Hi, we want to build a free-standing, gantry-type vision inspection workstation for PCB micro drills. Board shops and regrinding services still check drills under a microscope, and the result depends on who is looking. The station should take drills from a hand-filled load, look at the side profile and the point of each, put the good ones into shipping packs and keep the rest apart. The drills have a 3.175 mm shank, 26 mm long, are 38 mm overall and weigh about 2 g; regrinds come up to 3 mm shorter. The points chip if they touch anything. The packs are fixed: 108 x 91.4 x 21 mm, 50 holes, 10 by 5 at 10 x 14 mm, mouths flared to 5.3 mm, hole floors 2 mm up.

I need a drill every 8 seconds, at least 200 drills to a load, and room for two finished packs to wait. It gets a plot of 1.5 x 1.5 m, including whatever sticks out or moves, and 1.7 m of height. Keep it under 350 kg and let people roll it into place. Supply is 230 V, 900 W, and 5 bar air. The room is dry, with some fine dust off the drills. Operators type at the machine and lean on its front edge, so allow 200 N there. They also reach in to change loads, so leave 25 mm for a finger beside anything that carries one. The emergency stop must take power off all motion, releasing it must start nothing, and a held drill must not drop if power or air fails.

We'll sell twelve a year at a middle price. You know our shop: small automation builder, own machining and sheet metal. There's no budget for moulds or casting patterns, and one fitter builds each machine.

**Design reasoning**

**What eight seconds means**

A drill weighs 2 g, so time and position matter more than load. I allow 400 mm/s across the machine, 0.1 s for ramps, 0.25 s for each 50 mm lift and 0.1 s for each grip. Bringing a drill in from the farthest tray row takes 2.2 s, there and back. Taking one out to the farthest reject row takes 3.1 s.

One head doing everything would need 5.3 s before any picture, leaving under 3 s for two views and a focus move. I use two heads with an index dial between them. Both cameras then work while the heads travel.

**Six stations, four of them busy**

The dial has six holders on a 112 mm radius. Load, profile, point and unload follow at 60 degree steps, and two holders return empty. The 18:1 reducer makes each step exactly three motor turns.

Plate, holders and reflected rotor come to about 0.04 kg m². Reaching 150 degrees/s in 0.1 s takes 0.04 x 26 = 1 N m, against 4.5 N m rated.

Each drill stands point up in a hardened O1 insert with a 3.22 mm bore. The play is 0.045 mm over 17 mm of guidance, so the point can stray 0.08 mm under the camera. A 5.3 mm funnel, the same as on the packs, catches a shank 1 mm off.

**One level for every drill foot**

Every drill foot stands 132 mm above the table, in tray, dial and pack. One fixed 50 mm air stroke therefore serves every place. Motorised lifts would allow different levels, but add two motors to the moving heads for nothing we need. With the head up, the carried drill's foot passes 12 mm over the standing points.

One 16 mm piston at 5 bar gives 100 N for about 2 N of gripper. The valves vent in the middle position, and pilot check valves trap the air in lifts and jaws, so a held drill stays held until that air leaks away. How long that takes isn't shown; if it's too short, the gripper needs a closing spring.

**Fingers between drills 8 mm apart**

The tray has 19 x 13 = 247 places at 8 mm pitch. At 10 mm the same hole field would hold 150, too few. An open finger reaches 5.8 mm from the axis and the next shank begins at 6.4 mm, which leaves 0.6 mm. Above that the finger cranks outward, 8 mm over the neighbouring points.

The fingers are O1, milled soft, hardened and ground in a V that centres the shank. A key on each jaw locates them, and they are tightened while shut on a gauge pin.

**Four slides from one kit**

Two traverses and two tray slides share motor, bracket, carriage and end cap; the lengths and mounting holes differ. A belt at 60 mm a turn moves 0.3 mm per full step, half the finger gap. A 10 mm lead ball screw moves 0.05 mm.

At 400 mm/s the motor has 0.3 N m left, or 2π x 0.3 x 0.9 / 0.01 = 170 N. A head of about 1.2 kg needs 5 N at 4 m/s². Spinning up screw and rotor takes less than 0.1 N m. The trays run at 200 mm/s with 340 N.

An angular-contact pair fixes the screw at the motor end, and the tail bearing floats. The guide rail is pushed against two dowels. The bases are sawn from one 6063 channel, and the brackets, carriages and caps are milled, which suits 48 sets a year.

**A beam held from the left**

A portal's front post would stand where the screen is, and in front of the tray at the left of its travel. One column at the left instead carries a 15 x 60 mm aluminium beam on edge. With the unload head at its rear end, 12 N at 421 mm bends it 0.016 mm. The head's offset twists it 0.3 mrad, or 0.06 mm at the fingertips. Both are small against the 0.6 mm finger gap.

Turning the dial moves its front and rear stations opposite ways in x, so it can't correct both heads. Each head plate therefore gets its own selected shim.

**Two views of the point**

The profile camera looks across the drill tip from 95 mm. Its backlight hangs inside the ring of drills, 2 mm above the holders. Two self-locking hand stages, 20 mm each, set the camera once.

The point camera looks down, and regrinds vary in length, so its focus is motorised: 22 mm down and 3 mm up from a new drill. Lens, camera, arm and slider weigh about 1.6 kg, or 16 N. The Tr8 x 2 screw gives 2π x 0.15 x 0.3 / 0.002 = 140 N. Its 5 degree lead angle holds without a brake.

**Filling and parking packs**

A flat belt carries packs between guide rods with 0.3 mm of play a side. It indexes the ten columns while the unload head covers the five rows. A sensor finds the leading edge, and a motor step is 0.04 mm of belt. Three full packs wait at a stop while the belt slips under them; a pack lifted 8 mm clears the stop. Rejects go to the rear tray.

**Table, frame and cabinet**

The table is 15 mm steel, about 117 kg, laser-cut from ground plate, drilled, tapped and hard chromed. Aluminium 20 mm thick would weigh 54 kg with four fifths of the stiffness, but the weight limit doesn't call for it and steel holds the many threads better. It rests on a frame of sawn 60 mm profile with two cross rails. Castors rated 100 kg each hang 3.5 mm off the floor until the feet are screwed up.

The keyboard shelf is 3 mm aluminium with folded sides. At the table's edge, 200 N on a 134 mm lever gives 43 MPa in the flat 420 mm sheet alone.

**Power, leads and stopping**

Motors, drivers, guides, screws, reducer, air parts, optics, PC and switchgear are bought. The switchgear sits behind walls that only a tool opens. The stop button works a two-channel relay, which drops the 48 V motor supply, the valve supply and the air inlet. A separate reset follows, and only then does the start button home the axes.

Each head's four air tubes and sensor lead run in a drag chain. Leads from the cabinet to the units above rise through bushed holes in the table, with membranes over the switchgear.

**Building and servicing it**

Frame, floor and switchgear come first, then the table, by hoist, which must also raise the frame for its feet and castors; nothing else that the one fitter lifts weighs over 20 kg. Slides, conveyor, gantry column and camera column are built on the bench and fitted whole, the two columns on dowels. Shims and fingers are set with a gauge pin in a holder. Leads follow, then the PC and panels. Coupling and lock-nut screws are reached through holes in the motor bracket, once the head plate with its shim, or the tray carrier with its pedestal, and then the cover strip are off. The camera column's screws come from below, inside the switchgear room, so removing it means isolating the machine.

**Check against the brief**

- Drill every 8 s: motion fits in about 4 s; imaging time is to be tested.
- Load of 200: met, 247.
- Two waiting packs: met, three.
- Plot: met without the guard, 1,218 x 1,281 mm; guard and moved screen must keep to the 282 x 219 mm that are left. The rear drag chain swings 132 mm behind the table, so the machine can't stand against a wall.
- Height: met, under 1.5 m at the camera lead.
- Mass: 265 kg estimated without the guard, to be weighed with it.
- Rolling into place: missed on an uneven floor. With one castor in the air, two diagonal ones carry about 130 kg each, even without the guard, against their 100 kg. Castors rated for half the finished mass must replace them.
- Untouched points: not shown. The fingers hold only the shank, but they pass the next drills at 0.6 mm, and the tray deck guides a shank over just 3.3 mm, so a leaning point can stray about 1 mm. The deck must get thicker, down into the 8 mm gap below it.
- 900 W: met. PC and screen take 275 W; with both supplies at full load and 90% efficiency the total is (360 + 120) / 0.9 + 275 = 808 W at most. A 10 A motor supply would make it about 940 W, so the 48 V supply gives 7.5 A. The motors don't all work at full load together, but whether it carries them is to be measured.
- 3 mm shorter regrinds: met for focus; the profile camera's field is to be tested.
- 200 N at the front: met in the middle, 43 MPa against a yield of 193 MPa. At the left end one M5 screw may have to carry about 960 N; the sheet's stress beside it is to be worked out, and both are to be tested.
- Finger room: missed. The motors have 25 mm or more, and 24 mm pedestals hold the tray carriers 40 mm over their slides' cover strips; straight on the carriages they would run at 16 mm. But the pedestals themselves still pass 16 mm over the strips, and the front tray's carrier passes the backlight post at 3 mm and the dial sensor's stand at 21 mm. The tray passes the back of the screen at 13 mm and the dial's holders at 17 mm. The holders themselves pass 2 mm under the backlight. Trays must be changed at rest, at the right end of travel, until these gaps are opened or covered. The open heads also need a risk assessment. Before release, heads, dial, trays, belt and rear drag chain must get a guard with its door switches on the stop relay, so that opening it takes power off all motion; each change of load or packs then costs a reset and homing. The front slide must also sit further forward for the 25 mm, which takes the load traverse and its end of the beam forward too, and a new place for the screen. The 2 mm under the backlight can't open, since the light stands behind the point, and moving the slide leaves the 16 mm under the pedestals: will the guard do in both places?
- Stop, restart and held drills: provided for by the circuit and valves; to be tested on the first machine.
- Dust: the slide covers leave 10 mm open on each side, so the rails need regular cleaning. Dirt under a drill's foot can also lean it into the 0.6 mm finger gap.
- Price: not costed, including about 20 m of channel a year, which needs a stock section or an extrusion die. Nothing we make needs a mould or casting pattern, but is there money for a die?

The slides have no encoders, so lost steps show only at the home switch. Twelve of them use up the finger gap, so before release the slides must get encoders or a home check that is frequent enough. The last reject row lies 14 mm from the buffer.

The model doesn't have the changes named above yet: it still has the front slide, load traverse, beam and screen in their old places, the 5 mm tray deck and the 100 kg castors, and it lacks the guard and its door switches.

design.py (build123d, millimetres) builds the pieces and their assembly, and ends with product, the parts list, where each made piece names the folder of its shop programs. Part 1 of 5:

FILE: design.py
"""Optical inspection workstation for PCB micro drills: two transfer heads, two tray slides, an index dial, two cameras and a pack conveyor."""

import functools
import math
from collections import defaultdict, namedtuple
from contextlib import contextmanager

from build123d import *


UP, DOWN, LEFT, RIGHT, FRONT, BACK = (0, 0, 1), (0, 0, -1), (-1, 0, 0), (1, 0, 0), (0, -1, 0), (0, 1, 0)
ORIGIN, SIDES, CUT = (0, 0, 0), (-1, 1), Mode.SUBTRACT


def pm(half, middle=0):
    return (middle - half, middle + half)


def grid(xs, ys, zs):
    """All points with these coordinates; each is a number or several."""
    xs, ys, zs = ([v] if isinstance(v, (int, float)) else v for v in (xs, ys, zs))
    return [(x, y, z) for x in xs for y in ys for z in zs]


def polar(radius, angle, z):
    return (radius * math.cos(math.radians(angle)), radius * math.sin(math.radians(angle)), z)


def row(count, pitch, middle=0):
    return [middle + (k - (count - 1) / 2) * pitch for k in range(count)]


# Metric screws
PITCH = {2.5: 0.45, 3: 0.5, 4: 0.7, 5: 0.8, 6: 1, 8: 1.25, 12: 1.75}
CLEARANCE = {2.5: 2.9, 3: 3.4, 4: 4.5, 5: 5.5, 6: 6.6, 8: 9}
COUNTERBORE = {3: 6.5, 4: 8, 5: 10, 6: 11, 8: 14}
CAP_HEAD = {2.5: 4.5, 3: 5.5, 4: 7, 5: 8.5, 6: 10, 8: 13}
BUTTON_HEAD = {3: 5.7, 4: 7.6, 5: 9.5, 6: 10.5}
Clinch = namedtuple("Clinch", "hole body height")
CLINCH, CLINCH_SHANK = {3: Clinch(4.2, 6.3, 1.5), 4: Clinch(5.4, 7.9, 2)}, 1.4  # self-clinching nuts, type S
DOWELS, DOWEL_OVERSIZE = {3: 8, 4: 16, 6: 20}, 0.008  # ISO 2338 m6, diameter and length; pressed into one piece, and the other is drawn on by its screws
DOWEL_SLOT_PLAY, DOWEL_SLOT_ROOM, DOWEL_SLOT_LEAD_IN = 0.04, 1, 0.3  # a slot for the second dowel of a pair: across it, each way along it, and at its mouth

# The work: PCB drills with the standard 3.175 mm shank
SHANK, SHANK_LENGTH, DRILL_LENGTH = 3.175, 26, 38
DRILL_LEVEL = 132  # a drill's foot over the table, alike in tray, holder and pack
FUNNEL_D, FUNNEL_ANGLE = 5.3, 60  # the mouths of tray, holder and pack catch a shank that is 1 mm off

# Cabinet
HALF, PROFILE, SLOT = 500, 60, 15
FRAME_Z, TABLE_Z, TABLE_T = 100, 785, 15
FRAME_TOP = TABLE_Z - TABLE_T
POST, INNER = HALF - PROFILE / 2, HALF - PROFILE
SILL, LINTEL = FRAME_Z + PROFILE, FRAME_TOP - PROFILE
OPENING = LINTEL - SILL
CROSS_RAILS = (-125, 225)
BRACKET, BRACKET_W, BRACKET_T, BRACKET_BOLTS, BRACKET_TAP = 58, 56, 4, (22, 44), 12
PANEL_FACE = POST + BRACKET_W / 2
TABLE_BOLTS, FLOOR_BOLTS, WALL_BOLTS = pm(150), row(3, 190), pm(300)
FOOT_PLATE, FOOT_PLATE_T, FOOT_AT = (-30, 85), 10, -3
CASTOR_AT, CASTOR_BOLTS = 55, 19
SHEET, FLOOR_T, STRIP_W, PANEL_GAP = 1.5, 2, 61.5, 1
STRIP_FLANGE = 20
FLOOR_Z = SILL + FLOOR_T
SIDE_PANEL_END, PANEL_BLOCK_Y = 135, 70
PULL_AT, PULL_CUTOUT = (-180, 427), (116, 60)
WALL_H, WALL_FLANGE, WALL_FOOT = 578, 24, 15
WALL_SLOT = LINTEL + SLOT - FLOOR_Z
PARTITION_Y, BACKPLATE_Y = pm(PROFILE / 2, CROSS_RAILS[0])
PARTITION_WAYS = [(405, 490), (-405, 330)]
BAY_X, BAY_WAYS, BAY_FOOT_SCREWS, BAY_REAR_SCREW = 373, [(100, 490), (100, 250)], row(3, 190, 220), 480  # the wall between the switchgear and the open bay
BLOCK_BOLT = (13, BRACKET_W / 2 - SLOT)
BAY_BLOCKS = [y - SLOT + BLOCK_BOLT[0] for y in CROSS_RAILS]
GLANDS, GLAND_HOLE = [(-390, 252), (300, 120)], 16.4  # air and mains
CABLE_WAYS = {"front": (398, -285), "desk": (-221, -389), "gantry": (-422, -40), "valves": (-422, 0), "conveyor": (-400, 300), "dial": (-200, 50), "column": (92, 40), "rear": (130, 420)}
MAIN_SWITCH_AT, BOND_AT = (300, 260), (-340, 60)  # on the rear panel; earth screws of floor and table
CABLE_WAY = 30
SEALED_WAYS = {"gantry": {0: 5, 1: 3, 2: 6, 4: 6, 5: 3}, "valves": {0: 8, 1: 2.5, 3: 6, 4: 2.5}, "conveyor": {0: 5, 2: 3}, "dial": {0: 6, 2: 3, 4: 3},
               "column": {0: 7, 1: 4, 3: 5, 4: 3, 5: 3, 6: 3}, "rear": {1: 6, 3: 3}}  # over the switchgear's room: each lead's place and diameter
PANEL_STUDS = {"rear": (200, 400), "left": (-30, 400)}  # for the earth wires

# Screw slides: x from the motor's face along the travel, z up from the base
SLIDE_W, SLIDE_H, SLIDE_FLOOR, SLIDE_WALL = 52, 43, 6, 4.5
SCREW_Z, SCREW_D, LEAD, NUT_D, NUT_L = 31, 10, 10, 19, 26
NUT_FLANGE_D, NUT_FLATS, NUT_FLANGE_T, NUT_SCREW_Y = 37, 21, 6, 14
MOTOR, MOTOR_BOLTS, MOTOR_PILOT, MOTOR_FLANGE = 56, 47.14, 38.1, 4.5  # NEMA 23
FLANGE_T, COUPLING, THRUST, CAP_T, END_CAP_T, BUFFER_T = 6, (3, 27), (32, 44), 4, 8, 2
THRUST_NIP = 0.5  # the outer rings stand so far out of their seat, and the cap bears on them alone
BRACKET_END = THRUST[1] - THRUST_NIP
LOCK_NUT_T, LOCK_SCREW = 4.5, 2
CARRIAGE_L, CARRIAGE_W, CARRIAGE_DECK, CARRIAGE_TOP = 46, 41, 42, 60
POST_X, POST_Y = 17.5, 16.5
GUIDE_TOP, GUIDE_BOLTS, RAIL_W, RAIL_TOP, RAIL_PITCH = 20, (7.5, 14), 24, 14.5, 40  # MGW12C
SLIDE_BOLT_Y, BRACKET_SCREWS, LONG_BOLT_X, COVER_SCREW_X, CAP_SCREW_Y = 16, (14, 37), 26, 13, 15.5
END_SCREWS = {3: (22, 3), 2.5: ((SLIDE_W - SLIDE_WALL) / 2, 36)}
COUPLING_SCREWS = ((8.5, 22), 6.3)
COVER_W, COVER_T = 23, 1
NEAR_STOP = THRUST[1] + CAP_T + BUFFER_T + CARRIAGE_L / 2
FAR_STOP = END_CAP_T + BUFFER_T + NUT_FLANGE_T + CARRIAGE_L / 2
Slide = namedtuple("Slide", "length mounts carriage")
SLIDES = {"front tray": Slide(585, (457, 493), 337), "load": Slide(362, (185, 320), 149), "unload": Slide(488, (240, 458), 424), "rear tray": Slide(312, (270,), 202)}

# Tray stations
RISER_H, RISER_FOOT, RISER_TOE, RISER_BOLT = 26, 18, -72, -54
TRAY_SLIDES = {"front tray": (312, -255), "rear tray": (25, 372)}
# On its pedestal a carrier leaves a finger 40 mm over the slide's cover strip, and 25 mm over the motor
PEDESTAL_H = 24
TRAY_OFFSET, CARRIER, CARRIER_T, NOTCH_W, NOTCH_D = 52, (184, 132), 8, 58, 15
TRAY, TRAY_PITCH, TRAY_COLUMNS, TRAY_ROWS = (176, 128), 8, 19, 13
TRAY_LEGS, TRAY_LEG_D, TRAY_FLOOR_T, TRAY_GAP, TRAY_DECK_T = (82, 58), 8, 4, 8, 5
TRAY_LEG = DRILL_LEVEL - TRAY_FLOOR_T - RISER_H - CARRIAGE_TOP - PEDESTAL_H - CARRIER_T
TRAY_PEG, TRAY_SPIGOT = 5, 6  # the bores for a leg's two ends

# Dial: from its axis at the table's top
DIAL_X, DIAL_Y, DIAL_D, DIAL_T, HOLDER_R = -93, -40, 250, 8, 112
STATIONS = range(30, 390, 60)
HOLDER_D, HOLDER_T, HOLDER_TOP, HOLDER_SPIGOT, HOLDER_L, HOLDER_SCREW = 44, 10, 151, 14, 24, 14
DIAL_Z = HOLDER_TOP - HOLDER_T - DIAL_T
STAND_H, REDUCER_H, OUTPUT_H, REDUCER_BOLT, PINION_X = 73, 28, 40, 35, -40
HUB_H, HUB_SPIGOT, HUB_BOLT_R, STAND_BOLTS = DIAL_Z - STAND_H - OUTPUT_H, 30, 26, (28, 55)
STAND_DOWELS = [(side * 24, side * 36.5) for side in SIDES]
DIAL_SENSOR_GAP, DIAL_SENSOR_H, DIAL_SENSOR_SCREWS = 2, 28, (8, pm(7))
POINT_X, POINT_Y = DIAL_X + polar(HOLDER_R, 30, 0)[0], DIAL_Y + HOLDER_R / 2
PROFILE_Y = DIAL_Y - HOLDER_R / 2

# Gantry: from the beam's face at the table's top, level with the dial's axis
GRIP_REACH, HEAD_OFFSET, BEAM_Z = 32, 12, 345
GANTRY_X = DIAL_X - GRIP_REACH - CARRIAGE_TOP
TRAVERSES = {"load": (-336, 1), "unload": (559, -1)}  # the motor's face, and the way the slide points
BEAM_T, BEAM_Y, BEAM_SPAN = 15, (-328, 551), (317, 377)
CHEEK_T, CHEEK_Y, LEG_X, GANTRY_FOOT_T, WEB_T, GANTRY_CAP_T = 15, 64.5, (-183, -150), 15, 12, 10
GANTRY_W = 2 * CHEEK_Y + CHEEK_T
LEG_BOLTS, BEAM_BOLTS, WEB_BOLTS, GANTRY_CAP_BOLTS = (-175, -158), (332, 362), row(4, 72, 190), (-170, -60)
GANTRY_BOLTS, GANTRY_DOWELS, LEG_DOWEL = ((-205, -118), pm(84)), (-118, pm(45)), sum(LEG_BOLTS) / 2
TOWER_X = -82
CHEEK_WAY, MANIFOLD_Z = (-52, 350), 200
CHAIN_X, CHAIN_W, CHAIN_H, CHAIN_R, CHAIN_PITCH, CHAIN_BEND, CHAIN_TAB = 23, 34, 22, 37, 20, 32, 22
CHAIN_PIN_Z = CHAIN_H / 2 + 0.2
Chain = namedtuple("Chain", "links anchor on_head tray screws")  # anchor, on_head: the screws of its two end brackets
CHAINS = {"load": Chain(18, -150, -11, (-335, -135), (-310, -160)), "unload": Chain(27, 275, 32, (75, 551), (110, 320, 520))}
TRAY_SHEET = 2
HOSE_SHELF_Z, HOSE_SHELF_SCREWS = 357, (-305, -120)

# Heads: from the gripper's axis, level with the slide's middle
HEAD_PLATE_T, HEAD_W, HEAD_SPAN = 11.5, 54, (-32, 106)
CYLINDER_X, CYLINDER_Z, CYLINDER_BOLTS, LIFT = (-20, 6), (-30, 75), (-4, 58), 50
ROD_X, ROD_Y = -7, pm(13, HEAD_OFFSET)
YOKE_Z, ADAPTER_Z, ADAPTER_BOLTS = (-41, -33), (-49, -41), (15, 33.5)
GRIPPER_Z, JAW_FACE, JAW_SCREWS, JAW_TRAVEL = -90, 9, (-99.5, -105), 2
HEAD_SHIM_T = 0.5  # chosen from 0.2 to 0.8 for each head, until its jaws centre a gauge pin in a holder
HEAD_DOWELS, CYLINDER_DOWELS = (pm(21.5, HEAD_OFFSET), CARRIAGE_W / 2 + 1.5), (HEAD_OFFSET, (-22, 68))  # the first two lie on the carriage's upper side
YOKE_DOWELS, GRIPPER_DOWELS = [(-14.5, -9.5), (0.5, 24.5)], (0, pm(5))
JAW_KEY_W, JAW_KEY_H, JAW_KEY_Z = 4, 1, (-107, -96.5)
FINGER_W, FINGER_CRANK, FINGER_TIP, FINGER_FACE, FINGER_VEE, FINGER_RELIEF = 7, (-117, -111), -143, 0.6, 2.1, 1
FINGER_KEYWAY, FINGER_KEYWAY_R = (JAW_KEY_Z[0] - 1.5, JAW_KEY_Z[1] + 2), 1.1
FINGER_KEYWAY_W = JAW_KEY_W + 0.1  # both fingers are tightened while shut on a gauge pin, which lines up their Vs
GRIPPING = round(SHANK / math.sqrt(2) - FINGER_VEE, 2)  # the jaws meet the shank so far short of their stop

# Point camera: from its axis at the table's top
COLUMN_X, COLUMN_BACK, COLUMN_W, COLUMN_H = (110, 187), 167, 74, 391
COLUMN_BOLTS, COLUMN_DOWELS, COLUMN_CAP_BOLTS = row(3, 17), pm(30), (369, 381)
ARM_Z, LENS_D, LENS_Z, CAMERA_Z = (365, 380), 46, 260, (536, 615)
FOCUS, FOCUS_X, FOCUS_STAGE_Z, FOCUS_STAGE_H, SLIDER_Z, FOCUS_SHELF = (-22, 3), 134, 318, 18, 295, (235, 245)
SLIDER_X = pm(15, FOCUS_X)
FOCUS_NUT_SCREWS, FOCUS_NUT_GRIP, FOCUS_SHELF_MOUTH = 9.5, 20, 10
FOCUS_MAGNET, FOCUS_SWITCH_SCREWS, FOCUS_LEAD = (143, 20, FOCUS_STAGE_Z), (29, (276, 341)), (143, 28)
COLUMN_TIE, TIE_D = (114, 335), 7
COLUMN_SCREWS = [(180, 355), (180, 40), (118, 240)]
STAGE_BOLT, STAGE_H, STAGE_TRAVEL = 15, 26, 20
LAMP_POST_X, LAMP_POST_TOE, LAMP_ARM_Z, LAMP_POST_BOLTS = (51, 71), -5, (221, 227), (9, 57)
DRILL_SENSOR_SCREWS, DRILL_BEAM_Z = (145, 183), HOLDER_TOP + 4  # the beam meets the shank just over the holder

# Profile camera: from the middle of its lower stage
SIDE_AT, SIDE_AXIS_Z = (322, -183), 170
SIDE_AXIS_Y = PROFILE_Y - SIDE_AT[1]
SIDE_CAMERA_W, SIDE_CAMERA_X, SIDE_CAMERA_SCREWS = 44, (-17, 43), (-4, 17)
SIDE_PLATE_Y = pm(3, SIDE_AXIS_Y - SIDE_CAMERA_W / 2 - 3)
PROFILE_LENS_D, SADDLE_X, SADDLE_SCREWS = 30, -132, pm(15, SIDE_AXIS_Z)
UPRIGHT_X, UPRIGHT_Y, SIDE_FOOT_T, RISE_STAGE_Z = -32, pm(6, SIDE_PLATE_Y[0] - STAGE_H - 6), 10, 100
BACKLIGHT_AT, BACKLIGHT_TOP, BACKLIGHT_FOOT_T, BACKLIGHT_BOLTS = (-36, -181), 199, 14, [(-50, 3), (20, -16)]
BACKLIGHT_Y = PROFILE_Y - BACKLIGHT_AT[1]
STEADY_AT, STEADY_H, STEADY_BOLTS = (46, -125), 117, [(30, 20), (85, 20)]
STEADY_WINDOW_Z, STEADY_JACK, STEADY_SCREWS = 85, (-8, -6), [(0, -34, 94), (0, 36, 66)]

# Conveyor: from the table's top, under the belt's middle line
CONVEYOR_Y, TRACK, SIDE_T, SIDE_H, CONVEYOR_X = 162, 48, 8, 133, (-495, 645)
SIDE_FACE = TRACK + SIDE_T
PULLEY_D, PULLEY_W, BELT_T, BELT_W, BELT_TOP = 24, 92, 1.5, 60, DRILL_LEVEL - 2
PULLEY_Z, DRIVE_X, IDLER_X = BELT_TOP - BELT_T - PULLEY_D / 2, -470, 624
TAKE_UP, TAKE_UP_W, TAKE_UP_DEPTH = (IDLER_X - 8, IDLER_X + 10), 8.2, 6  # the axle's grooves take up 1.6% of the belt
TENSION_Y = TRACK + TAKE_UP_DEPTH / 2
GEARMOTOR_SCREWS = (13, -24)
BED_T, PULLEY_SEAT, JOURNAL = 8, 15.99, 8.005  # N7 and k5 for bearing 688
PACK_RATIO = math.radians(PULLEY_D + BELT_T) / 2  # mm of belt a degree
CROWN = 0.6  # keeps the belt in the middle
BED_Z = BELT_TOP - BELT_T - 0.1 - BED_T / 2
BED_SCREWS, CONVEYOR_BLOCKS, BLOCK_SCREWS = (-380, 0, 392), (-410, 40), (8, 22)
GUIDE_ROD, GUIDE_ROD_Y, GUIDE_ROD_SCREWS, STOP_SCREWS = 10, 51, (-420, -60, 260, 560), (628, 640)
GUARD_POSTS, GUARD_POST_SCREWS, GUARD_Z, GUARD_T, GUARD_SCREWS = (197, 584), (93, 123), 196, 5, (-30, 14)
GUARD_POST_Y = -SIDE_FACE - 5
PACK, FULL_PACKS, EMPTY_PACK, PACK_SENSOR_X = (108, 91.4, 21), row(3, 109, 473), -174, -145
CLEATS, CLEAT_SCREWS, CLEAT_BOLT = (-330, 285), (17, 39), 16
CONVEYOR_TIES, CONVEYOR_TIE_D = [(318, 61), (503, 20)], 12
STOP_H, STOP_TONGUE_H = 20, 5  # a pack clears the tongue after 8 mm of lift, and its points meet the guard's screws after 23

# Operator's place
SHELF_AT, SHELF_W, SHELF_D, SHELF_T = (-350, -550), 420, 170, 3
SHELF_BOLTS, WRIST_SCREWS = ((-60, 50, 160), 78), (row(3, 170), -77)
MOUSE_POSTS, MOUSE_POST_D, MOUSE_Z, MOUSE_T = [(190, -56), (152, -58), (190, 66)], 10, 26, 4
MONITOR_AT, MONITOR_TURN, MONITOR_LEAN, MONITOR = (-355, -400), 21, 13, (345, 283)
BUTTON_BOX_X, BUTTON_BOX, BUTTON_LID, BUTTON_PITCH, BUTTON_Y = 346, (172, 46, (-23, 51)), 14, 37, -25
BOX_GLAND = (-40, -17)
CONTROLLER_AT, VIDEO_BOX_AT = (383, -8), (140, -198)
TIE_MOUNTS, SPARE_HOLES = [(388, -130), (400, -231)], [(-122, -394), (-72, -426)]
PC_AT, PC = (-265, -356), (342, 168, 355)

# Switchgear on the backplate: x across, z over the cabinet's floor
DIN_Z, DRIVER_Z, DRIVERS = 220, 440, row(7, 55, -150)
DIN_UNITS = {"Breaker": (-300, 36), "Mains filter": (-245, 50), "Contactor": (-185, 45), "Safety relay": (-135, 23), "Motor supply": (-60, 86), "Logic supply": (30, 40), "Terminal row": (110, 80), "Motion terminal": (240, 140)}
DIN_H, DIN_D = 90, 80
BOARD, BOARD_AT, BOARD_HOLES, BOARD_T, STANDOFF, SOCKET_H = (110, 70), (130, 440), (50, 30), 1.6, 10, 9.2
BOARD_PLUGS = {"supply": (-38, -27), "inputs": (18, -27), "valves": (24, 27), "lamps": (-12, 27), "valve supply": (-36, 27)}
EARTH_AT = (-340, 100)
AIR_UNIT_AT, AIR_UNIT_SCREWS = (240, 250), (28, 26)  # on the bay wall, outside the switchgear's room

ALLOY, EXTRUSION, SHEET_ALLOY = "aluminium 6061-T6", "aluminium 6063-T6", "aluminium 5052-H32"
STEEL, STAINLESS, STAINLESS_BAR, TOOL_STEEL = "mild steel S235", "stainless steel 304", "stainless steel 303", "tool steel O1"
ANODISED, BLACK, POLISHED, BLUE = "anodised aluminium", "black anodised", "polished stainless steel", "#7fa9c8 paint"

# ---------------------------------------------------------------- features

Drilling = namedtuple("Drilling", "kind d at way depth through angle", defaults=[90])
DowelSlot = namedtuple("DowelSlot", "ends width depth")
MAKERS, PIECES, HOLES, DOWEL_SLOTS, BUILDING = {}, {}, defaultdict(list), {}, []


def piece(name, **facts):
    """Enters a piece in the list of pieces. Its holes and threads are listed as they are drawn."""

    def enter(make):
        @functools.cache
        @functools.wraps(make)
        def build():
            BUILDING.append(name)
            part = make()
            part.label = BUILDING.pop()
            return part

        MAKERS[name], PIECES[name] = build, facts
        return build

    return enter


def made(name, material=ALLOY, finish=ANODISED):
    return piece(name, folder=name.lower().replace(" ", "_"), material=material, finish=finish)


def bought(name, what, finish, grams, **more):
    return piece(name, bought=what, finish=finish, grams=grams, **more)


def along(at, way, distance):
    return tuple(a + w * distance for a, w in zip(at, way))


def block(xs, ys, zs, mode=Mode.ADD):
    with Locations((min(xs), min(ys), min(zs))):
        Box(max(xs) - min(xs), max(ys) - min(ys), max(zs) - min(zs), align=Align.MIN, mode=mode)


def rods(d, spots, way, length, mode=Mode.ADD):
    with Locations(*[Plane(at, z_dir=way) for at in spots]):
        Cylinder(d / 2, length, align=(Align.CENTER, Align.CENTER, Align.MIN), mode=mode)


def outline(plane, points):
    """A sketch through corners (u, v), or (u, v, radius) where they are rounded."""
    with BuildSketch(plane) as sketch:
        Polygon(*[p[:2] for p in points], align=None)
        for u, v, radius in (p for p in points if len(p) == 3 and p[2]):
            fillet(sketch.vertices().sort_by_distance((u, v, 0))[0], radius)
    return sketch.sketch


def rectangle(us, vs, radius=0):
    return [(us[0], vs[0], radius), (us[1], vs[0], radius), (us[1], vs[1], radius), (us[0], vs[1], radius)]


def hexagon(flats):
    return [polar(flats / math.sqrt(3), angle, 0)[:2] for angle in range(0, 360, 60)]


def mirrored(points):
    """Closes the right half of an outline with its mirror image."""
    return points + [(-p[0], *p[1:]) for p in reversed(points)]


def prism(points, axis, span, mode=Mode.ADD):
    """An outline in the two other axes, extruded along this one."""
    plane, way = {"X": (Plane.YZ.offset(span[0]), RIGHT), "Y": (Plane.XZ.offset(-span[0]), BACK), "Z": (Plane.XY.offset(span[0]), UP)}[axis]
    extrude(outline(plane, points), span[1] - span[0], dir=way, mode=mode)


def turned(points, at=ORIGIN, way=UP, mode=Mode.ADD):
    """A solid of revolution through (diameter, distance along the axis)."""
    across = Plane(at, z_dir=way).x_dir
    section = [(d / 2, s) for d, s in points if d]
    half = outline(Plane(at, x_dir=across, z_dir=across.cross(Vector(way))), [(0, points[0][1]), *section, (0, points[-1][1])])
    revolve(half, Axis(at, way), mode=mode)


def angle_section(u, v, t, corner=(0, 0)):
    """A sheet bent square at a radius of one thickness, with legs u and v from its outer corner."""
    tu, tv = math.copysign(t, u), math.copysign(t, v)
    return [(corner[0] + p[0], corner[1] + p[1], *p[2:]) for p in [(0, 0, 2 * t), (u, 0), (u, tv), (tu, tv, t), (tu, v), (0, v)]]


def thread(male, d, at, way, length, pitch=None):
    PIECES[BUILDING[-1]].setdefault("threads", []).append({"male": male, "d": d, "pitch": pitch or PITCH[d], "from": at, "to": along(at, way, length)})


def drilled(d, spots, way, depth, through=True, kind="drill"):
    rods(d, spots, way, depth, CUT)
    HOLES[BUILDING[-1]] += [Drilling(kind, d, at, way, depth, through) for at in spots]


def recess(d, spots, way, depth):
    drilled(d, spots, way, depth, False, "flat")


def countersink(d, hole, spots, way, angle=90):
    depth = (d - hole) / 2 / math.tan(math.radians(angle / 2))
    with Locations(*[Plane(at, z_dir=way) for at in spots]):
        Cone(d / 2, hole / 2, depth, align=(Align.CENTER, Align.CENTER, Align.MIN), mode=CUT)
    HOLES[BUILDING[-1]] += [Drilling("sink", d, at, way, depth, False, angle) for at in spots]


def seat(d, spots, way, depth, through=False):
    """A reamed or bored fit with a lead-in."""
    drilled(d, spots, way, depth, through, "fit")
    countersink(d + 0.6, d, spots, way)


def dowel_holes(d, spots, way, through=0):
    """Reamed through so thick a piece, or blind and 1 deeper than half the dowel."""
    depth = through or DOWELS[d] / 2 + 1
    if not through:
        drilled(d - 0.2, spots, way, depth + 2, False)
    seat(d, spots, way, depth, bool(through))


def dowel_slot(d, at, way, toward):
    """A blind slot that points toward the dowel in the round hole. That one fixes the place, this one only the turn about it, so their distance may stray."""
    slot = DOWEL_SLOTS[BUILDING[-1]] = DowelSlot([along(at, toward, s) for s in pm(DOWEL_SLOT_ROOM)], d + DOWEL_SLOT_PLAY, DOWELS[d] / 2 + 1)
    for width, depth, taper in ((slot.width, slot.depth, 0), (slot.width + 2 * DOWEL_SLOT_LEAD_IN, 2 * DOWEL_SLOT_LEAD_IN, 45)):
        with BuildSketch(Plane(at, x_dir=toward, z_dir=way)) as sketch:
            SlotCenterToCenter(2 * DOWEL_SLOT_ROOM, width)
        extrude(sketch.sketch, depth, taper=taper, mode=CUT)


def bolt_holes(m, spots, way, depth, sunk=0):
    drilled(CLEARANCE[m], spots, way, depth)
    if sunk:
        recess(COUNTERBORE[m], spots, way, sunk)


def countersunk_holes(m, spots, way, depth):
    drilled(CLEARANCE[m], spots, way, depth)
    countersink(2.24 * m, CLEARANCE[m], spots, way)


def tapped(m, spots, way, depth, through=False):
    drilled(round(m - PITCH[m], 1), spots, way, depth if through else depth + 3 * PITCH[m], through)
    drilled(m, spots, way, depth, through, "tap")
    for at in spots:
        thread(False, m, at, way, depth)


# ---------------------------------------------------------------- screws

# Set screws, and all screws on moving bodies, go in with threadlocker
STANDARDS = {"Cap screw": "ISO4762", "Button screw": "ISO7380", "Countersunk screw": "ISO10642", "Set screw": "ISO4026"}


def make_screw(kind, m, length):
    head = {
        "Cap screw": lambda: [(m, 0), (CAP_HEAD[m], 0), (CAP_HEAD[m], m)],
        "Button screw": lambda: [(m, 0), (BUTTON_HEAD[m], 0), (0.9 * BUTTON_HEAD[m], 0.22 * m), (0.9 * m, 0.55 * m)],
        "Countersunk screw": lambda: [(m, -0.62 * m), (2.24 * m, 0)],
        "Set screw": lambda: [(m, 0)],
    }[kind]()
    top = head[-1][1]
    with BuildPart() as p:
        turned([(0.8 * m, -length), (m, 0.1 * m - length), *head])
        prism(hexagon({"Cap screw": 0.8, "Set screw": 0.5}.get(kind, 0.62) * m), "Z", (top - 0.4 * m, top), CUT)
    return p.part


def screw(kind, m, length):
    name = f"{kind} M{m:g}x{length}"
    if name not in PIECES:
        piece(name, bought=f"{STANDARDS[kind]} M{m:g}x{length}", finish="stainless steel" if kind == "Button screw" else "blackened steel")(lambda: make_screw(kind, m, length))
    return name


def make_clinch_nut(m):
    hole, body, height = CLINCH[m]
    with BuildPart() as p:
        turned([(hole, -CLINCH_SHANK), (hole, 0), (body, 0), (body, height)])
        tapped(m, [(0, 0, height)], DOWN, height + CLINCH_SHANK, True)
    return p.part


for size, grams in ((3, 0.35), (4, 0.7)):
    bought(f"Clinch nut M{size}", f"self-clinching nut M{size} with knurled collar", "zinc steel", grams, material="steel")(functools.partial(make_clinch_nut, size))


def dowel_pin(d, length):
    with BuildPart() as p:
        turned([(0.8 * d, 0), (d + DOWEL_OVERSIZE, 0.1 * d), (d + DOWEL_OVERSIZE, length - 0.1 * d), (0.8 * d, length)])
    return p.part


for size, length in DOWELS.items():
    piece(f"Dowel {size}x{length}", bought=f"ISO2338 {size}x{length}")(functools.partial(dowel_pin, size, length))


# ---------------------------------------------------------------- cabinet


def profile_section():
    """The 60 x 60 frame profile: its outline with two 6 mm T-slots a side, and its hollow."""
    face = PROFILE / 2
    slot = [(-3.2, 0), (-3.2, 2.2), (-7, 2.2), (-7, 5.5), (-3.5, 9), (3.5, 9), (7, 5.5), (7, 2.2), (3.2, 2.2), (3.2, 0)]
    side = [(face, 1.5 - face), *[(face - depth, middle + v) for middle in pm(SLOT) for v, depth in slot], (face, face - 1.5)]
    arm = [(18.5, -9.5), (23, -5.5), (27.5, -5.5), (27.5, 5.5), (23, 5.5), (18.5, 9.5), (9.5, 9.5)]
    return [[(c * u - s * v, s * u + c * v) for c, s in ((1, 0), (0, 1), (-1, 0), (0, -1)) for u, v in part] for part in (side, arm)]


def frame_profile(span):
    skin, hollow = profile_section()
    prism(skin, "Z", span)
    prism(hollow, "Z", span, CUT)
    rods(6.8, grid(pm(SLOT), pm(SLOT), span[0]), UP, span[1] - span[0], CUT)


@made("Post", EXTRUSION)
def make_post():
    with BuildPart() as p:
        frame_profile((0, FRAME_TOP - FRAME_Z))
        tapped(8, grid(pm(SLOT), pm(SLOT), 0), UP, 22)
        tapped(8, grid(pm(SLOT), pm(SLOT), FRAME_TOP - FRAME_Z), DOWN, 22)
    return p.part


@made("Rail", EXTRUSION)
def make_rail():
    with BuildPart() as p:
        frame_profile(pm(INNER))
    return p.part


@bought("Slot nut", "T-slot nut M6", "zinc steel", 5, material="steel")
def make_slot_nut():
    with BuildPart() as p:
        prism(mirrored([(4.6, -7.5), (6.8, -5.3), (6.8, -2.2), (3.1, -2.2)]), "X", pm(7))
        tapped(6, [(0, 0, -2.2)], DOWN, 5.3, True)
    return p.part


@bought("Corner bracket", "cast corner bracket 60 x 60 for slotted profile", "aluminium", 95, material="aluminium")
def make_corner_bracket():
    with BuildPart() as p:
        prism([(0, 0), (BRACKET, 0), (BRACKET, 8), (24, 24, 40), (8, BRACKET), (0, BRACKET)], "Y", pm(BRACKET_W / 2))
        block((BRACKET_T, BRACKET), pm(BRACKET_W / 2 - BRACKET_T), (BRACKET_T, BRACKET), CUT)
        bolt_holes(6, grid(BRACKET_BOLTS, pm(SLOT), 0), UP, BRACKET_T)
        bolt_holes(6, grid(0, pm(SLOT), BRACKET_BOLTS), RIGHT, BRACKET_T)
        for side in SIDES:
            tapped(4, [(BRACKET_TAP, side * BRACKET_W / 2, BRACKET_TAP)], (0, -side, 0), BRACKET_T, True)
    return p.part


@made("Foot plate", STEEL, "zinc steel")
def make_foot_plate():
    with BuildPart() as p:
        prism(rectangle(FOOT_PLATE, FOOT_PLATE, 2), "Z", (-FOOT_PLATE_T, 0))
        countersunk_holes(8, grid(pm(SLOT), SLOT, -FOOT_PLATE_T) + [(SLOT, -SLOT, -FOOT_PLATE_T)], UP, FOOT_PLATE_T)
        tapped(12, [(FOOT_AT, FOOT_AT, -FOOT_PLATE_T)], UP, FOOT_PLATE_T, True)
        tapped(6, grid(pm(CASTOR_BOLTS, CASTOR_AT), pm(CASTOR_BOLTS, CASTOR_AT), -FOOT_PLATE_T), UP, FOOT_PLATE_T, True)
    return p.part


FOOT = "levelling foot 60 with M12 stem, 500 kg"


@bought("Foot pad", FOOT, "black plastic", 60, material="PA6-GF30")
def make_foot_pad():
    with BuildPart() as p:
        turned([(60, 0), (60, 6), (50, 14), (26, 24)])
        rods(12, [(0, 0, 10)], UP, 14, CUT)
    return p.part


@bought("Foot stem", FOOT, "zinc steel", 110, material="steel")
def make_foot_stem():
    with BuildPart() as p:
        rods(12, [(0, 0, 10)], UP, 100)
        prism(hexagon(17), "Z", (24, 34))
        thread(True, 12, (0, 0, 36), UP, 74)
    return p.part


@piece("Foot nut", bought="ISO4035 M12")
def make_foot_nut():
    with BuildPart() as p:
        prism(hexagon(18), "Z", (0, 6))
        rods(12, [ORIGIN], UP, 6, CUT)
    return p.part


CASTOR = "swivel castor 65 with plate, 100 kg"
CASTOR_AXLE = (18, 0, -54)


@bought("Castor fork", CASTOR, "zinc steel", 210, material="steel")
def make_castor_fork():
    with BuildPart() as p:
        prism(rectangle(pm(27), pm(27), 4), "Z", (-3, 0))
        rods(40, [ORIGIN], DOWN, 14)
        prism([(-16, -14), (8, -62, 5), (28, -62, 5), (20, -14)], "Y", pm(13.5))
        block((-20, 40), pm(11.5), (-70, -17), CUT)
        rods(8, [along(CASTOR_AXLE, FRONT, 13)], BACK, 26)
        bolt_holes(6, grid(pm(CASTOR_BOLTS), pm(CASTOR_BOLTS), 0), DOWN, 3)
    return p.part


@bought("Castor wheel", CASTOR, "black plastic", 80, material="PA6")
def make_castor_wheel():
    with BuildPart() as p:
        turned([(60, -11), (65, -8), (65, 8), (60, 11)], CASTOR_AXLE, BACK)
        rods(8.1, [along(CASTOR_AXLE, FRONT, 11)], BACK, 22, CUT)
    return p.part


def on_table(at, spots):
    """Where the holes of a unit that stands at this place lie in the table's top."""
    return [(at[0] + spot[0], at[1] + spot[1], 0) for spot in spots]


def risers():
    """Each riser's name, its place on the table, and its bolts."""
    (x, y), (rear_x, rear_y) = TRAY_SLIDES.values()
    rear = [("Riser", (rear_x - s, rear_y), (12,)) for s in (LONG_BOLT_X, *SLIDES["rear tray"].mounts)]
    return [("Riser", (x - LONG_BOLT_X, y), (12,)), *rear, ("Wide riser", (x - sum(SLIDES["front tray"].mounts) / 2, y), pm(48))]


POST_BOLTS = [spot for x in pm(POST) for y in pm(POST) for spot in grid(pm(SLOT, x), pm(SLOT, y), 0)]
RAIL_BOLTS = [spot for side in pm(POST) for spot in grid(TABLE_BOLTS, pm(SLOT, side), 0) + grid(pm(SLOT, side), TABLE_BOLTS, 0)]
CLEAT_BOLTS = grid(CLEATS, pm(SIDE_FACE + CLEAT_BOLT, CONVEYOR_Y), 0)


@made("Table", STEEL, "satin chrome")
def make_table():
    with BuildPart() as p:
        prism(rectangle(pm(HALF), pm(HALF), 5), "Z", (-TABLE_T, 0))
        rods(CABLE_WAY, [(*at, 0) for at in CABLE_WAYS.values()], DOWN, TABLE_T, CUT)
        bolt_holes(8, POST_BOLTS, DOWN, TABLE_T, 9)
        bolt_holes(6, RAIL_BOLTS, DOWN, TABLE_T, 7)
        feet = [spot for _, at, xs in risers() for spot in on_table(at, grid(xs, RISER_BOLT, 0))]
        tapped(8, feet + on_table((GANTRY_X, DIAL_Y), grid(*GANTRY_BOLTS, 0)), DOWN, TABLE_T, True)
        stands = on_table((DIAL_X, DIAL_Y), grid(pm(STAND_BOLTS[0]), pm(STAND_BOLTS[1]), 0)) + on_table(STEADY_AT, STEADY_BOLTS)
        tapped(6, stands, DOWN, TABLE_T, True)
        light = on_table(BACKLIGHT_AT, BACKLIGHT_BOLTS) + on_table(SHELF_AT, grid(*SHELF_BOLTS, 0))
        tapped(5, light + CLEAT_BOLTS + on_table(ORIGIN, SPARE_HOLES), DOWN, TABLE_T, True)
        dowel_holes(6, on_table((GANTRY_X, DIAL_Y), grid(*GANTRY_DOWELS, 0)) + on_table((POINT_X, POINT_Y), grid(COLUMN_BACK + 10, COLUMN_DOWELS, 0)), DOWN, TABLE_T)
        dowel_holes(4, on_table((DIAL_X, DIAL_Y), STAND_DOWELS), DOWN, TABLE_T)
        tapped(4, on_table(SHELF_AT, MOUSE_POSTS[2:]), DOWN, 8)
        tapped(4, [(*BOND_AT, -TABLE_T)], UP, 8)
        # The optics are bolted from below
        bolt_holes(8, on_table((POINT_X, POINT_Y), grid(COLUMN_BACK + 10, COLUMN_BOLTS, 0)), DOWN, TABLE_T)
        bolt_holes(5, on_table((POINT_X, POINT_Y), grid(LAMP_POST_BOLTS, 0, 0)), DOWN, TABLE_T)
        bolt_holes(4, on_table(SIDE_AT, grid(pm(STAGE_BOLT), pm(STAGE_BOLT), 0)), DOWN, TABLE_T)
    return p.part


FLOOR_NUTS = grid(WALL_BOLTS, (PARTITION_Y + WALL_FOOT, BACKPLATE_Y + WALL_FOOT), 0) + grid(BAY_X - WALL_FOOT, BAY_FOOT_SCREWS, 0) + [(*BOND_AT, 0)]


@made("Floor sheet", STAINLESS, POLISHED)
def make_floor_sheet():
    clear = INNER - BRACKET - 5
    with BuildPart() as p:
        prism(mirrored([(clear, 3 - HALF), (clear, 2 - INNER, 2), (INNER - 2, 2 - INNER), (INNER - 2, -clear, 2), (INNER + 8, -clear),
                        (INNER + 8, clear), (INNER - 2, clear, 2), (INNER - 2, INNER - 2), (clear, INNER - 2, 2), (clear, HALF - 3)]), "Z", (0, FLOOR_T))
        bolt_holes(6, grid(FLOOR_BOLTS, pm(POST + SLOT), FLOOR_T), DOWN, FLOOR_T)
        prism(rectangle((-PANEL_BLOCK_Y - 25, 11 - PANEL_BLOCK_Y), (POST, HALF + 10), 2), "Z", (0, FLOOR_T), CUT)  # round a panel block
        drilled(CLINCH[4].hole, FLOOR_NUTS, UP, FLOOR_T)
    return p.part


@made("Partition", STAINLESS, POLISHED)
def make_partition():
    with BuildPart() as p:
        prism(angle_section(WALL_FLANGE + SHEET, WALL_H, SHEET, (-SHEET, 0)), "X", pm(INNER - 2))
        block((PANEL_GAP - PANEL_FACE, 0), (-SHEET, 0), (2 * SHEET, LINTEL - FLOOR_Z - 2))  # closes up to the left panel
        bolt_holes(6, grid(WALL_BOLTS, 0, WALL_SLOT), FRONT, SHEET)
        bolt_holes(4, grid(WALL_BOLTS, WALL_FOOT, SHEET), DOWN, SHEET)
        drilled(44, [(x, 0, z) for x, z in PARTITION_WAYS], FRONT, SHEET)
    return p.part


def air_unit_screws(x):
    return grid(x, pm(AIR_UNIT_SCREWS[0], AIR_UNIT_AT[0]), AIR_UNIT_AT[1] + AIR_UNIT_SCREWS[1])


BAY_REAR_NUT = (-WALL_FOOT, PANEL_FACE - SHEET, BAY_REAR_SCREW)


@made("Bay wall", "galvanised steel DX51D", "zinc steel")
def make_bay_wall():
    # With partition, floor, table, left and rear panel it makes a room for the switchgear that only a tool opens
    bend, under, top = 2 * SHEET, LINTEL - FLOOR_Z - 2, FRAME_TOP - FLOOR_Z - 2
    rail_front, rail_back = pm(PROFILE / 2, CROSS_RAILS[1])
    with BuildPart() as p:
        block((-SHEET, 0), (PARTITION_Y + 2, PANEL_FACE - bend), (bend, under))
        for front, back in ((BACKPLATE_Y, rail_front), (rail_back, INNER)):
            prism(rectangle((front + 2, back - 2), (under - 10, top), 3), "X", (-SHEET, 0))
        prism(angle_section(-WALL_FLANGE, 8, SHEET), "Y", (0, INNER))
        prism(angle_section(-WALL_FLANGE, -8, SHEET, (0, PANEL_FACE)), "Z", (30, under))
        bolt_holes(4, grid(-WALL_FOOT, BAY_FOOT_SCREWS, SHEET), DOWN, SHEET)
        bolt_holes(4, grid(0, BAY_BLOCKS, LINTEL - FLOOR_Z - BRACKET_TAP), LEFT, SHEET)
        drilled(44, [(0, *at) for at in BAY_WAYS], LEFT, SHEET)
        drilled(CLINCH[4].hole, air_unit_screws(0), LEFT, SHEET)
        drilled(CLINCH[4].hole, [BAY_REAR_NUT], BACK, SHEET)
    return p.part


@bought("Grommet", "rubber grommet for a 44 mm hole", "black rubber", 6, material="rubber")
def make_grommet():
    with BuildPart() as p:
        turned([(48, -2), (48, 0), (44, 0), (44, SHEET), (46, SHEET), (44, SHEET + 2)], ORIGIN, FRONT)
        rods(40, [(0, 2, 0)], FRONT, 6, CUT)
    return p.part


def bush():
    turned([(CABLE_WAY + 3, -1.5), (CABLE_WAY + 3, 0), (CABLE_WAY + 0.6, 0), (CABLE_WAY + 0.6, TABLE_T - 2), (CABLE_WAY - 0.5, TABLE_T)])
    rods(CABLE_WAY - 3, [(0, 0, -1.5)], UP, TABLE_T + 1.5, CUT)


@bought("Cable bush", "ribbed rubber bush for a 30 mm hole", "black rubber", 3, material="rubber")
def make_cable_bush():
    with BuildPart() as p:
        bush()
    return p.part


def bundle(place, radius):
    """One of the seven places in a round hole."""
    return polar(radius * bool(place), 60 * place, 0)[:2]


def cable_entry(way):
    """A bush that is shut by a membrane, which its leads pierce."""
    with BuildPart() as p:
        bush()
        rods(CABLE_WAY - 3, [(0, 0, TABLE_T)], DOWN, 2)
        for place, d in SEALED_WAYS[way].items():
            rods(d + 0.2, [(*bundle(place, 9), TABLE_T)], DOWN, 2, CUT)
    return p.part


for title, leads in SEALED_WAYS.items():
    bought(f"{title.capitalize()} cable entry", f"rubber membrane grommet for a 30 mm hole, pierced for {len(leads)} leads", "black rubber", 4, material="rubber")(functools.partial(cable_entry, title))


PANEL_SCREWS, PANEL_SCREWS_X = (BRACKET_TAP, OPENING - BRACKET_TAP), (BRACKET_TAP - INNER, PANEL_BLOCK_Y, INNER - BRACKET_TAP)


def panel(xs, screws):
    """A sheet in an opening of the frame, in front of the corner brackets."""
    prism(rectangle(xs, (PANEL_GAP, OPENING - PANEL_GAP), 2), "Y", (-SHEET, 0))
    bolt_holes(4, grid(screws, 0, PANEL_SCREWS), FRONT, SHEET)


def stud_hole(name):
    x, z = PANEL_STUDS[name]
    bolt_holes(4, [(x, 0, z)], FRONT, SHEET)


@made("Front strip", STAINLESS, POLISHED)
def make_front_strip():
    with BuildPart() as p:
        prism(angle_section(PANEL_GAP - STRIP_W, STRIP_FLANGE, SHEET, (STRIP_W, -SHEET)), "Z", (PANEL_GAP, OPENING - PANEL_GAP))
        bolt_holes(4, grid(BRACKET_TAP, 0, PANEL_SCREWS), FRONT, SHEET)
    return p.part


@made("Side panel", STAINLESS, POLISHED)
def make_side_panel():
    with BuildPart() as p:
        panel((PANEL_GAP - INNER, SIDE_PANEL_END), PANEL_SCREWS_X[:2])
        prism(rectangle(pm(PULL_CUTOUT[0] / 2, PULL_AT[0]), pm(PULL_CUTOUT[1] / 2, PULL_AT[1]), 2), "Y", (-SHEET, 0), CUT)
    return p.part


@made("Left panel", STAINLESS, POLISHED)
def make_left_panel():
    with BuildPart() as p:
        panel(pm(INNER - PANEL_GAP), PANEL_SCREWS_X)
        stud_hole("left")
        for z in row(5, 16, 90) + row(5, 16, 460):  # vents
            prism(rectangle((-340, -100), pm(3, z), 2), "Y", (-SHEET, 0), CUT)
    return p.part


@made("Rear panel", STAINLESS, POLISHED)
def make_rear_panel():
    with BuildPart() as p:
        panel(pm(INNER - PANEL_GAP), PANEL_SCREWS_X)
        stud_hole("rear")
        bolt_holes(4, [(WALL_FOOT - BAY_X, 0, FLOOR_T + BAY_REAR_SCREW)], FRONT, SHEET)
        drilled(GLAND_HOLE, [(x, 0, z) for x, z in GLANDS], FRONT, SHEET)
        drilled(22.3, [(MAIN_SWITCH_AT[0], 0, MAIN_SWITCH_AT[1])], FRONT, SHEET)
    return p.part


@bought("Gland", "cable gland M16 x 1.5 with strain relief", "black plastic", 8, material="PA6")
def make_gland():
    with BuildPart() as p:
        turned([(16, -11), (16, 0), (19, 0), (19, 18), (13, 23)])
        prism(hexagon(22), "Z", (0, 4))
        rods(8.4, [(0, 0, -11)], UP, 34, CUT)
        thread(True, 16, ORIGIN, DOWN, 11, 1.5)
    return p.part


@bought("Gland nut", "lock nut for a cable gland M16 x 1.5", "black plastic", 2, material="PA6")
def make_gland_nut():
    with BuildPart() as p:
        prism(hexagon(22), "Z", (0, 5))
        rods(16, [ORIGIN], UP, 5, CUT)
        thread(False, 16, ORIGIN, UP, 5, 1.5)
    return p.part


@made("Panel block")
def make_panel_block():
    with BuildPart() as p:
        block((-8, 22), (0, 24), (0, 22))
        bolt_holes(6, [(*BLOCK_BOLT, 22)], DOWN, 22)
        tapped(4, [(0, 0, BRACKET_TAP)], BACK, 8)
    return p.part


@bought("Flush pull", "snap-in flush pull 132 x 76", "chrome", 40, material="ABS")
def make_flush_pull():
    w, h = (size / 2 - 0.1 for size in PULL_CUTOUT)
    with BuildPart() as p:
        prism(rectangle(pm(66), pm(38), 4), "Y", (-SHEET - 3, -SHEET))
        prism(rectangle(pm(w), pm(h), 2), "Y", (-SHEET, 18))
        for side in SIDES:
            prism([(0.1, side * (h - 1)), (0.1, side * (h + 0.6)), (5, side * (h - 1))], "X", pm(15))
        prism(rectangle(pm(w - 1.5), pm(h - 1.5), 2), "Y", (-SHEET, 16.5), CUT)
        prism(rectangle(pm(w - 1.5), (1.5 - h, h - 12), 3), "Y", (-SHEET - 3, -SHEET), CUT)
    return p.part


# ---------------------------------------------------------------- screw slides

STEPPER = "stepper motor NEMA 23, 48 V 2.8 A, 1.2 N m, shaft 8 ordered 14.5 long"

MOTOR_HOLES = (pm(MOTOR_BOLTS / 2), pm(MOTOR_BOLTS / 2))


@bought("Stepper", STEPPER, BLUE, 560, material="steel")
def make_stepper():
    half, flat = MOTOR / 2, 18
    with BuildPart() as p:
        prism(rectangle(pm(half), pm(half), 4), "X", (-MOTOR_FLANGE, 0))
        prism(mirrored([(flat - 4, -half, 3), (flat, -flat, 5), (half, 4 - flat, 3), (half, flat - 4, 3), (flat, flat, 5), (flat - 4, half, 3)]), "X", (-55, -MOTOR_FLANGE))
        chamfer(p.faces().sort_by(Axis.X)[0].edges(), 1.5)
        rods(5.5, grid(-55, pm(13.5), pm(13.5)), RIGHT, 2, CUT)  # screws of the rear cover
        rods(4.5, grid(-53, pm(13.5), pm(13.5)), LEFT, 1.8)
        rods(MOTOR_PILOT - 0.05, [ORIGIN], RIGHT, 1.6)
        bolt_holes(4, grid(0, *MOTOR_HOLES), LEFT, MOTOR_FLANGE)
        turned([(26.2, -45.1), (26.2, -9.9), (8.1, -9.9), (8.1, 2)], ORIGIN, RIGHT, CUT)
    return p.part


@bought("Stepper rotor", STEPPER, "steel", 140, material="steel")
def make_stepper_rotor():
    with BuildPart() as p:
        turned([(26, -45), (26, -10), (8, -10), (8, 14), (7, 14.5)], ORIGIN, RIGHT)
        block((3, 15), pm(4), (3.5, 4), CUT)
    return p.part


@bought("Coupling", "flexible clamping coupling 19 x 24, bores 8 and 6", "aluminium", 16, material="aluminium")
def make_coupling():
    start, end = COUPLING
    with BuildPart() as p:
        turned([(19, start), (19, start + 9), (16, start + 9), (16, end - 9), (19, end - 9), (19, end)], ORIGIN, RIGHT)
        turned([(8, start), (8, 15), (6, 15), (6, end)], ORIGIN, RIGHT, CUT)
        bolt_holes(2.5, grid(*COUPLING_SCREWS, 3), DOWN, 3)
        rods(4.8, grid(*COUPLING_SCREWS, 3), UP, 7, CUT)
        tapped(2.5, grid(*COUPLING_SCREWS, 0), DOWN, 9, True)
        for x in (start, end - 9):
            block((x, x + 9), (0, 10), pm(0.4), CUT)
    return p.part


THRUST_PAIR = "paired angular-contact ball bearing 719/8 DB, 8 x 19 x 12"


def ring(bore, outside, width):
    with BuildPart() as p:
        rods(outside, [ORIGIN], UP, width)
        rods(bore, [ORIGIN], UP, width, CUT)
    return p.part


@bought("Thrust inner ring", THRUST_PAIR, "steel", 5, material="steel")
def make_thrust_inner_ring():
    return ring(8, 11.5, 12)


@bought("Thrust outer ring", THRUST_PAIR, "steel", 10, material="steel")
def make_thrust_outer_ring():
    return ring(11.6, 19, 12)


@piece("Tail inner ring", bought="BEARING 686")
def make_tail_inner_ring():
    return ring(6, 8.2, 5)


@piece("Tail outer ring", bought="BEARING 686")
def make_tail_outer_ring():
    return ring(8.3, 13, 5)


@bought("Lock nut", "bearing lock nut M8 x 1, tapped for a set screw", "blackened steel", 3, material="steel")
def make_lock_nut():
    with BuildPart() as p:
        prism(hexagon(12), "Z", (0, 2 * LOCK_SCREW))
        rods(11, [ORIGIN], UP, LOCK_NUT_T)
        rods(8, [ORIGIN], UP, LOCK_NUT_T, CUT)
        thread(False, 8, ORIGIN, UP, LOCK_NUT_T, 1)
        tapped(2.5, [(7, 0, LOCK_SCREW)], LEFT, 3.5, True)
    return p.part


@bought("Buffer", "self-adhesive polyurethane buffer ring 23 x 14 x 2", "black rubber", 1, material="rubber")
def make_buffer():
    return ring(14, 23, BUFFER_T)  # passes over the tail bearing


@piece("Magnet", bought="MAGNET 6x3")
def make_magnet():
    with BuildPart() as p:
        rods(6, [ORIGIN], UP, 3)
    return p.part


@made("Motor bracket")
def make_motor_bracket():
    face, end = (0, 0, SCREW_Z), (BRACKET_END, 0, SCREW_Z)
    with BuildPart() as p:
        prism(rectangle(pm(MOTOR / 2), pm(MOTOR / 2, SCREW_Z), 3), "X", (0, FLANGE_T))
        block((FLANGE_T, BRACKET_END), pm(SLIDE_W / 2 - SLIDE_WALL - 0.3), (SLIDE_FLOOR, SLIDE_H))
        seat(MOTOR_PILOT, [face], RIGHT, 2)  # NEMA 23
        recess(21, [face], RIGHT, THRUST[0] - 2)
        drilled(15.5, [end], LEFT, BRACKET_END - THRUST[0] + 2)
        seat(19, [end], LEFT, BRACKET_END - THRUST[0])
        tapped(4, grid(0, MOTOR_HOLES[0], pm(MOTOR_BOLTS / 2, SCREW_Z)), RIGHT, FLANGE_T, True)
        tapped(3, grid(BRACKET_END, pm(CAP_SCREW_Y), SCREW_Z), LEFT, 7)
        tapped(4, grid(BRACKET_SCREWS, pm(SLIDE_BOLT_Y), SLIDE_FLOOR), UP, 8)
        tapped(3, grid(COVER_SCREW_X, pm(SLIDE_BOLT_Y), SLIDE_H), DOWN, 7)
        bolt_holes(4, grid(LONG_BOLT_X, pm(SLIDE_BOLT_Y), SLIDE_H), DOWN, SLIDE_H - SLIDE_FLOOR, 5)
        drilled(4, grid(*COUPLING_SCREWS, SLIDE_H), DOWN, 6)  # for the key of the coupling's screws
        drilled(3, [(THRUST[0] - LOCK_NUT_T + LOCK_SCREW, 0, SLIDE_H)], DOWN, 6)  # for the key of the lock nut's set screw
    return p.part


@made("Bearing cap", "alloy steel 42CrMo4", "blackened steel")
def make_bearing_cap():
    with BuildPart() as p:
        prism(rectangle(pm(21), pm(11.5), 2), "X", (0, CAP_T))
        drilled(15.5, [(CAP_T, 0, 0)], LEFT, CAP_T)
        countersunk_holes(3, grid(CAP_T, pm(CAP_SCREW_Y), 0), LEFT, CAP_T)
    return p.part


@made("End cap", ALLOY, BLUE)
def make_end_cap():
    with BuildPart() as p:
        prism(rectangle(pm(SLIDE_W / 2), (0, SLIDE_H), 1.5), "X", (0, END_CAP_T))
        seat(13, [(0, 0, SCREW_Z)], RIGHT, 5.5)
        for m, (y, z) in END_SCREWS.items():
            bolt_holes(m, grid(0, pm(y), z), RIGHT, END_CAP_T)
        tapped(3, grid(END_CAP_T / 2, pm(SLIDE_BOLT_Y), SLIDE_H), DOWN, 7)
    return p.part


@made("Carriage")
def make_carriage():
    x, y = CARRIAGE_L / 2, CARRIAGE_W / 2
    with BuildPart() as p:
        block(pm(x), pm(y), (GUIDE_TOP, CARRIAGE_TOP))
        block(pm(x), pm(COVER_W / 2 + 1), (CARRIAGE_DECK, CARRIAGE_TOP), CUT)
        block(pm(12), pm(y), (CARRIAGE_DECK, CARRIAGE_TOP), CUT)
        drilled(SCREW_D + 2, [(x, 0, SCREW_Z)], LEFT, CARRIAGE_L)
        seat(NUT_D, [(x, 0, SCREW_Z)], LEFT, NUT_L + 1)
        bolt_holes(3, grid(pm(GUIDE_BOLTS[0]), pm(GUIDE_BOLTS[1]), CARRIAGE_DECK), DOWN, CARRIAGE_DECK - GUIDE_TOP, 5)
        tapped(4, grid(pm(POST_X), pm(POST_Y), CARRIAGE_TOP), DOWN, 10)
        tapped(3, grid(x, pm(NUT_SCREW_Y), SCREW_Z), LEFT, 9)
        recess(6.1, [(0, -y, SCREW_Z)], BACK, 3)
    return p.part


def guide(kind):
    return f"linear guide MGW12C, rail {rail_span(kind)[1] - rail_span(kind)[0]} long"


def ball_screw(kind):
    return f"ball screw 10 x 10 with flanged nut and machined ends, {SLIDES[kind].length - 19} long"


def rail_span(kind):
    return (THRUST[1] + 1, SLIDES[kind].length - END_CAP_T - 1)


def rail_holes(kind):
    start, end = rail_span(kind)
    return row((end - start - 12) // RAIL_PITCH + 1, RAIL_PITCH, (start + end) / 2)


def rail_screws(kind):
    """Every second hole, and the last."""
    return sorted({*rail_holes(kind)[::2], rail_holes(kind)[-1]})


def rail_dowels(kind, z):
    """The rail is pushed against these two pins."""
    start, end = rail_span(kind)
    return grid((start + 8, end - 8), RAIL_W / 2 + 1.5, z)


def switch_screws(kind):
    return (NEAR_STOP - 14, SLIDES[kind].length - FAR_STOP + 14)


def slide_base(kind):
    end, half = SLIDES[kind].length - END_CAP_T, SLIDE_W / 2
    with BuildPart() as p:
        prism(mirrored([(half, 0), (half, 12), (half - 0.8, 13), (half, 14), (half, SLIDE_H - 1), (half - 1, SLIDE_H), (half - SLIDE_WALL, SLIDE_H), (half - SLIDE_WALL, SLIDE_FLOOR)]), "X", (FLANGE_T, end))
        countersunk_holes(4, grid(BRACKET_SCREWS, pm(SLIDE_BOLT_Y), 0), UP, SLIDE_FLOOR)
        bolt_holes(4, grid((LONG_BOLT_X, *SLIDES[kind].mounts), pm(SLIDE_BOLT_Y), 0), UP, SLIDE_FLOOR)
        tapped(4, grid(rail_screws(kind), 0, 0), UP, SLIDE_FLOOR, True)
        dowel_holes(3, rail_dowels(kind, 0), UP, SLIDE_FLOOR)
        for m, (y, z) in END_SCREWS.items():
            tapped(m, grid(end, pm(y), z), LEFT, 10)
        tapped(3, grid(switch_screws(kind), -half, SCREW_Z), BACK, SLIDE_WALL, True)
    return p.part


def cover_screws(kind):
    return grid((COVER_SCREW_X, SLIDES[kind].length - END_CAP_T / 2), pm(SLIDE_BOLT_Y), SLIDE_H + COVER_T)


def slide_cover(kind):
    end, tab, neck = SLIDES[kind].length, 21, COVER_W / 2
    edge = [(FLANGE_T + 0.5, tab, 1), (19, tab, 1), (19, neck, 1), (end - END_CAP_T, neck, 1), (end - END_CAP_T, tab, 1), (end, tab, 1)]
    with BuildPart() as p:
        prism(edge + [(x, -y, r) for x, y, r in reversed(edge)], "Z", (SLIDE_H, SLIDE_H + COVER_T))
        bolt_holes(3, cover_screws(kind), DOWN, COVER_T)
    return p.part


def guide_rail(kind):
    half = RAIL_W / 2
    with BuildPart() as p:
        prism(mirrored([(half, SLIDE_FLOOR), (half, 10.5), (half - 1, 11.5), (half, 12.5), (half, RAIL_TOP)]), "X", rail_span(kind))
        bolt_holes(4, grid(rail_holes(kind), 0, RAIL_TOP), DOWN, RAIL_TOP - SLIDE_FLOOR, 4.2)
    return p.part


def guide_block(kind):
    with BuildPart() as p:
        block(pm(CARRIAGE_L / 2), pm(20), (9.4, GUIDE_TOP))
        prism(mirrored([(12.05, 9), (12.05, 10.5), (11.05, 11.5), (12.05, 12.5), (12.05, RAIL_TOP + 0.05)]), "X", pm(CARRIAGE_L / 2), CUT)
        tapped(3, grid(pm(GUIDE_BOLTS[0]), pm(GUIDE_BOLTS[1]), GUIDE_TOP), DOWN, 4)
    return p.part


def screw_shaft(kind):
    end = SLIDES[kind].length - END_CAP_T
    with BuildPart() as p:
        turned([(5.4, 16), (6, 16.3), (6, COUPLING[1]), (8, COUPLING[1]), (8, THRUST[1]), (SCREW_D, THRUST[1]), (SCREW_D, end - 1), (8, end), (6.005, end), (6.005, end + 4.7), (5.4, end + 5)], ORIGIN, RIGHT)
        thread(True, 8, (COUPLING[1], 0, 0), RIGHT, 7, 1)
    return p.part


def ball_nut(kind):
    d = NUT_D - 0.02
    with BuildPart() as p:
        turned([(d - 1, -NUT_L), (d, 0.5 - NUT_L), (d, 0), (NUT_FLANGE_D, 0), (NUT_FLANGE_D, NUT_FLANGE_T)], ORIGIN, RIGHT)
        block((-NUT_L, NUT_FLANGE_T), pm(NUT_FLANGE_D), pm(NUT_FLATS / 2), Mode.INTERSECT)
        rods(SCREW_D + 0.1, [(-NUT_L, 0, 0)], RIGHT, NUT_L + NUT_FLANGE_T, CUT)
        bolt_holes(3, grid(NUT_FLANGE_T, pm(NUT_SCREW_Y), 0), LEFT, NUT_FLANGE_T, 3)
    return p.part
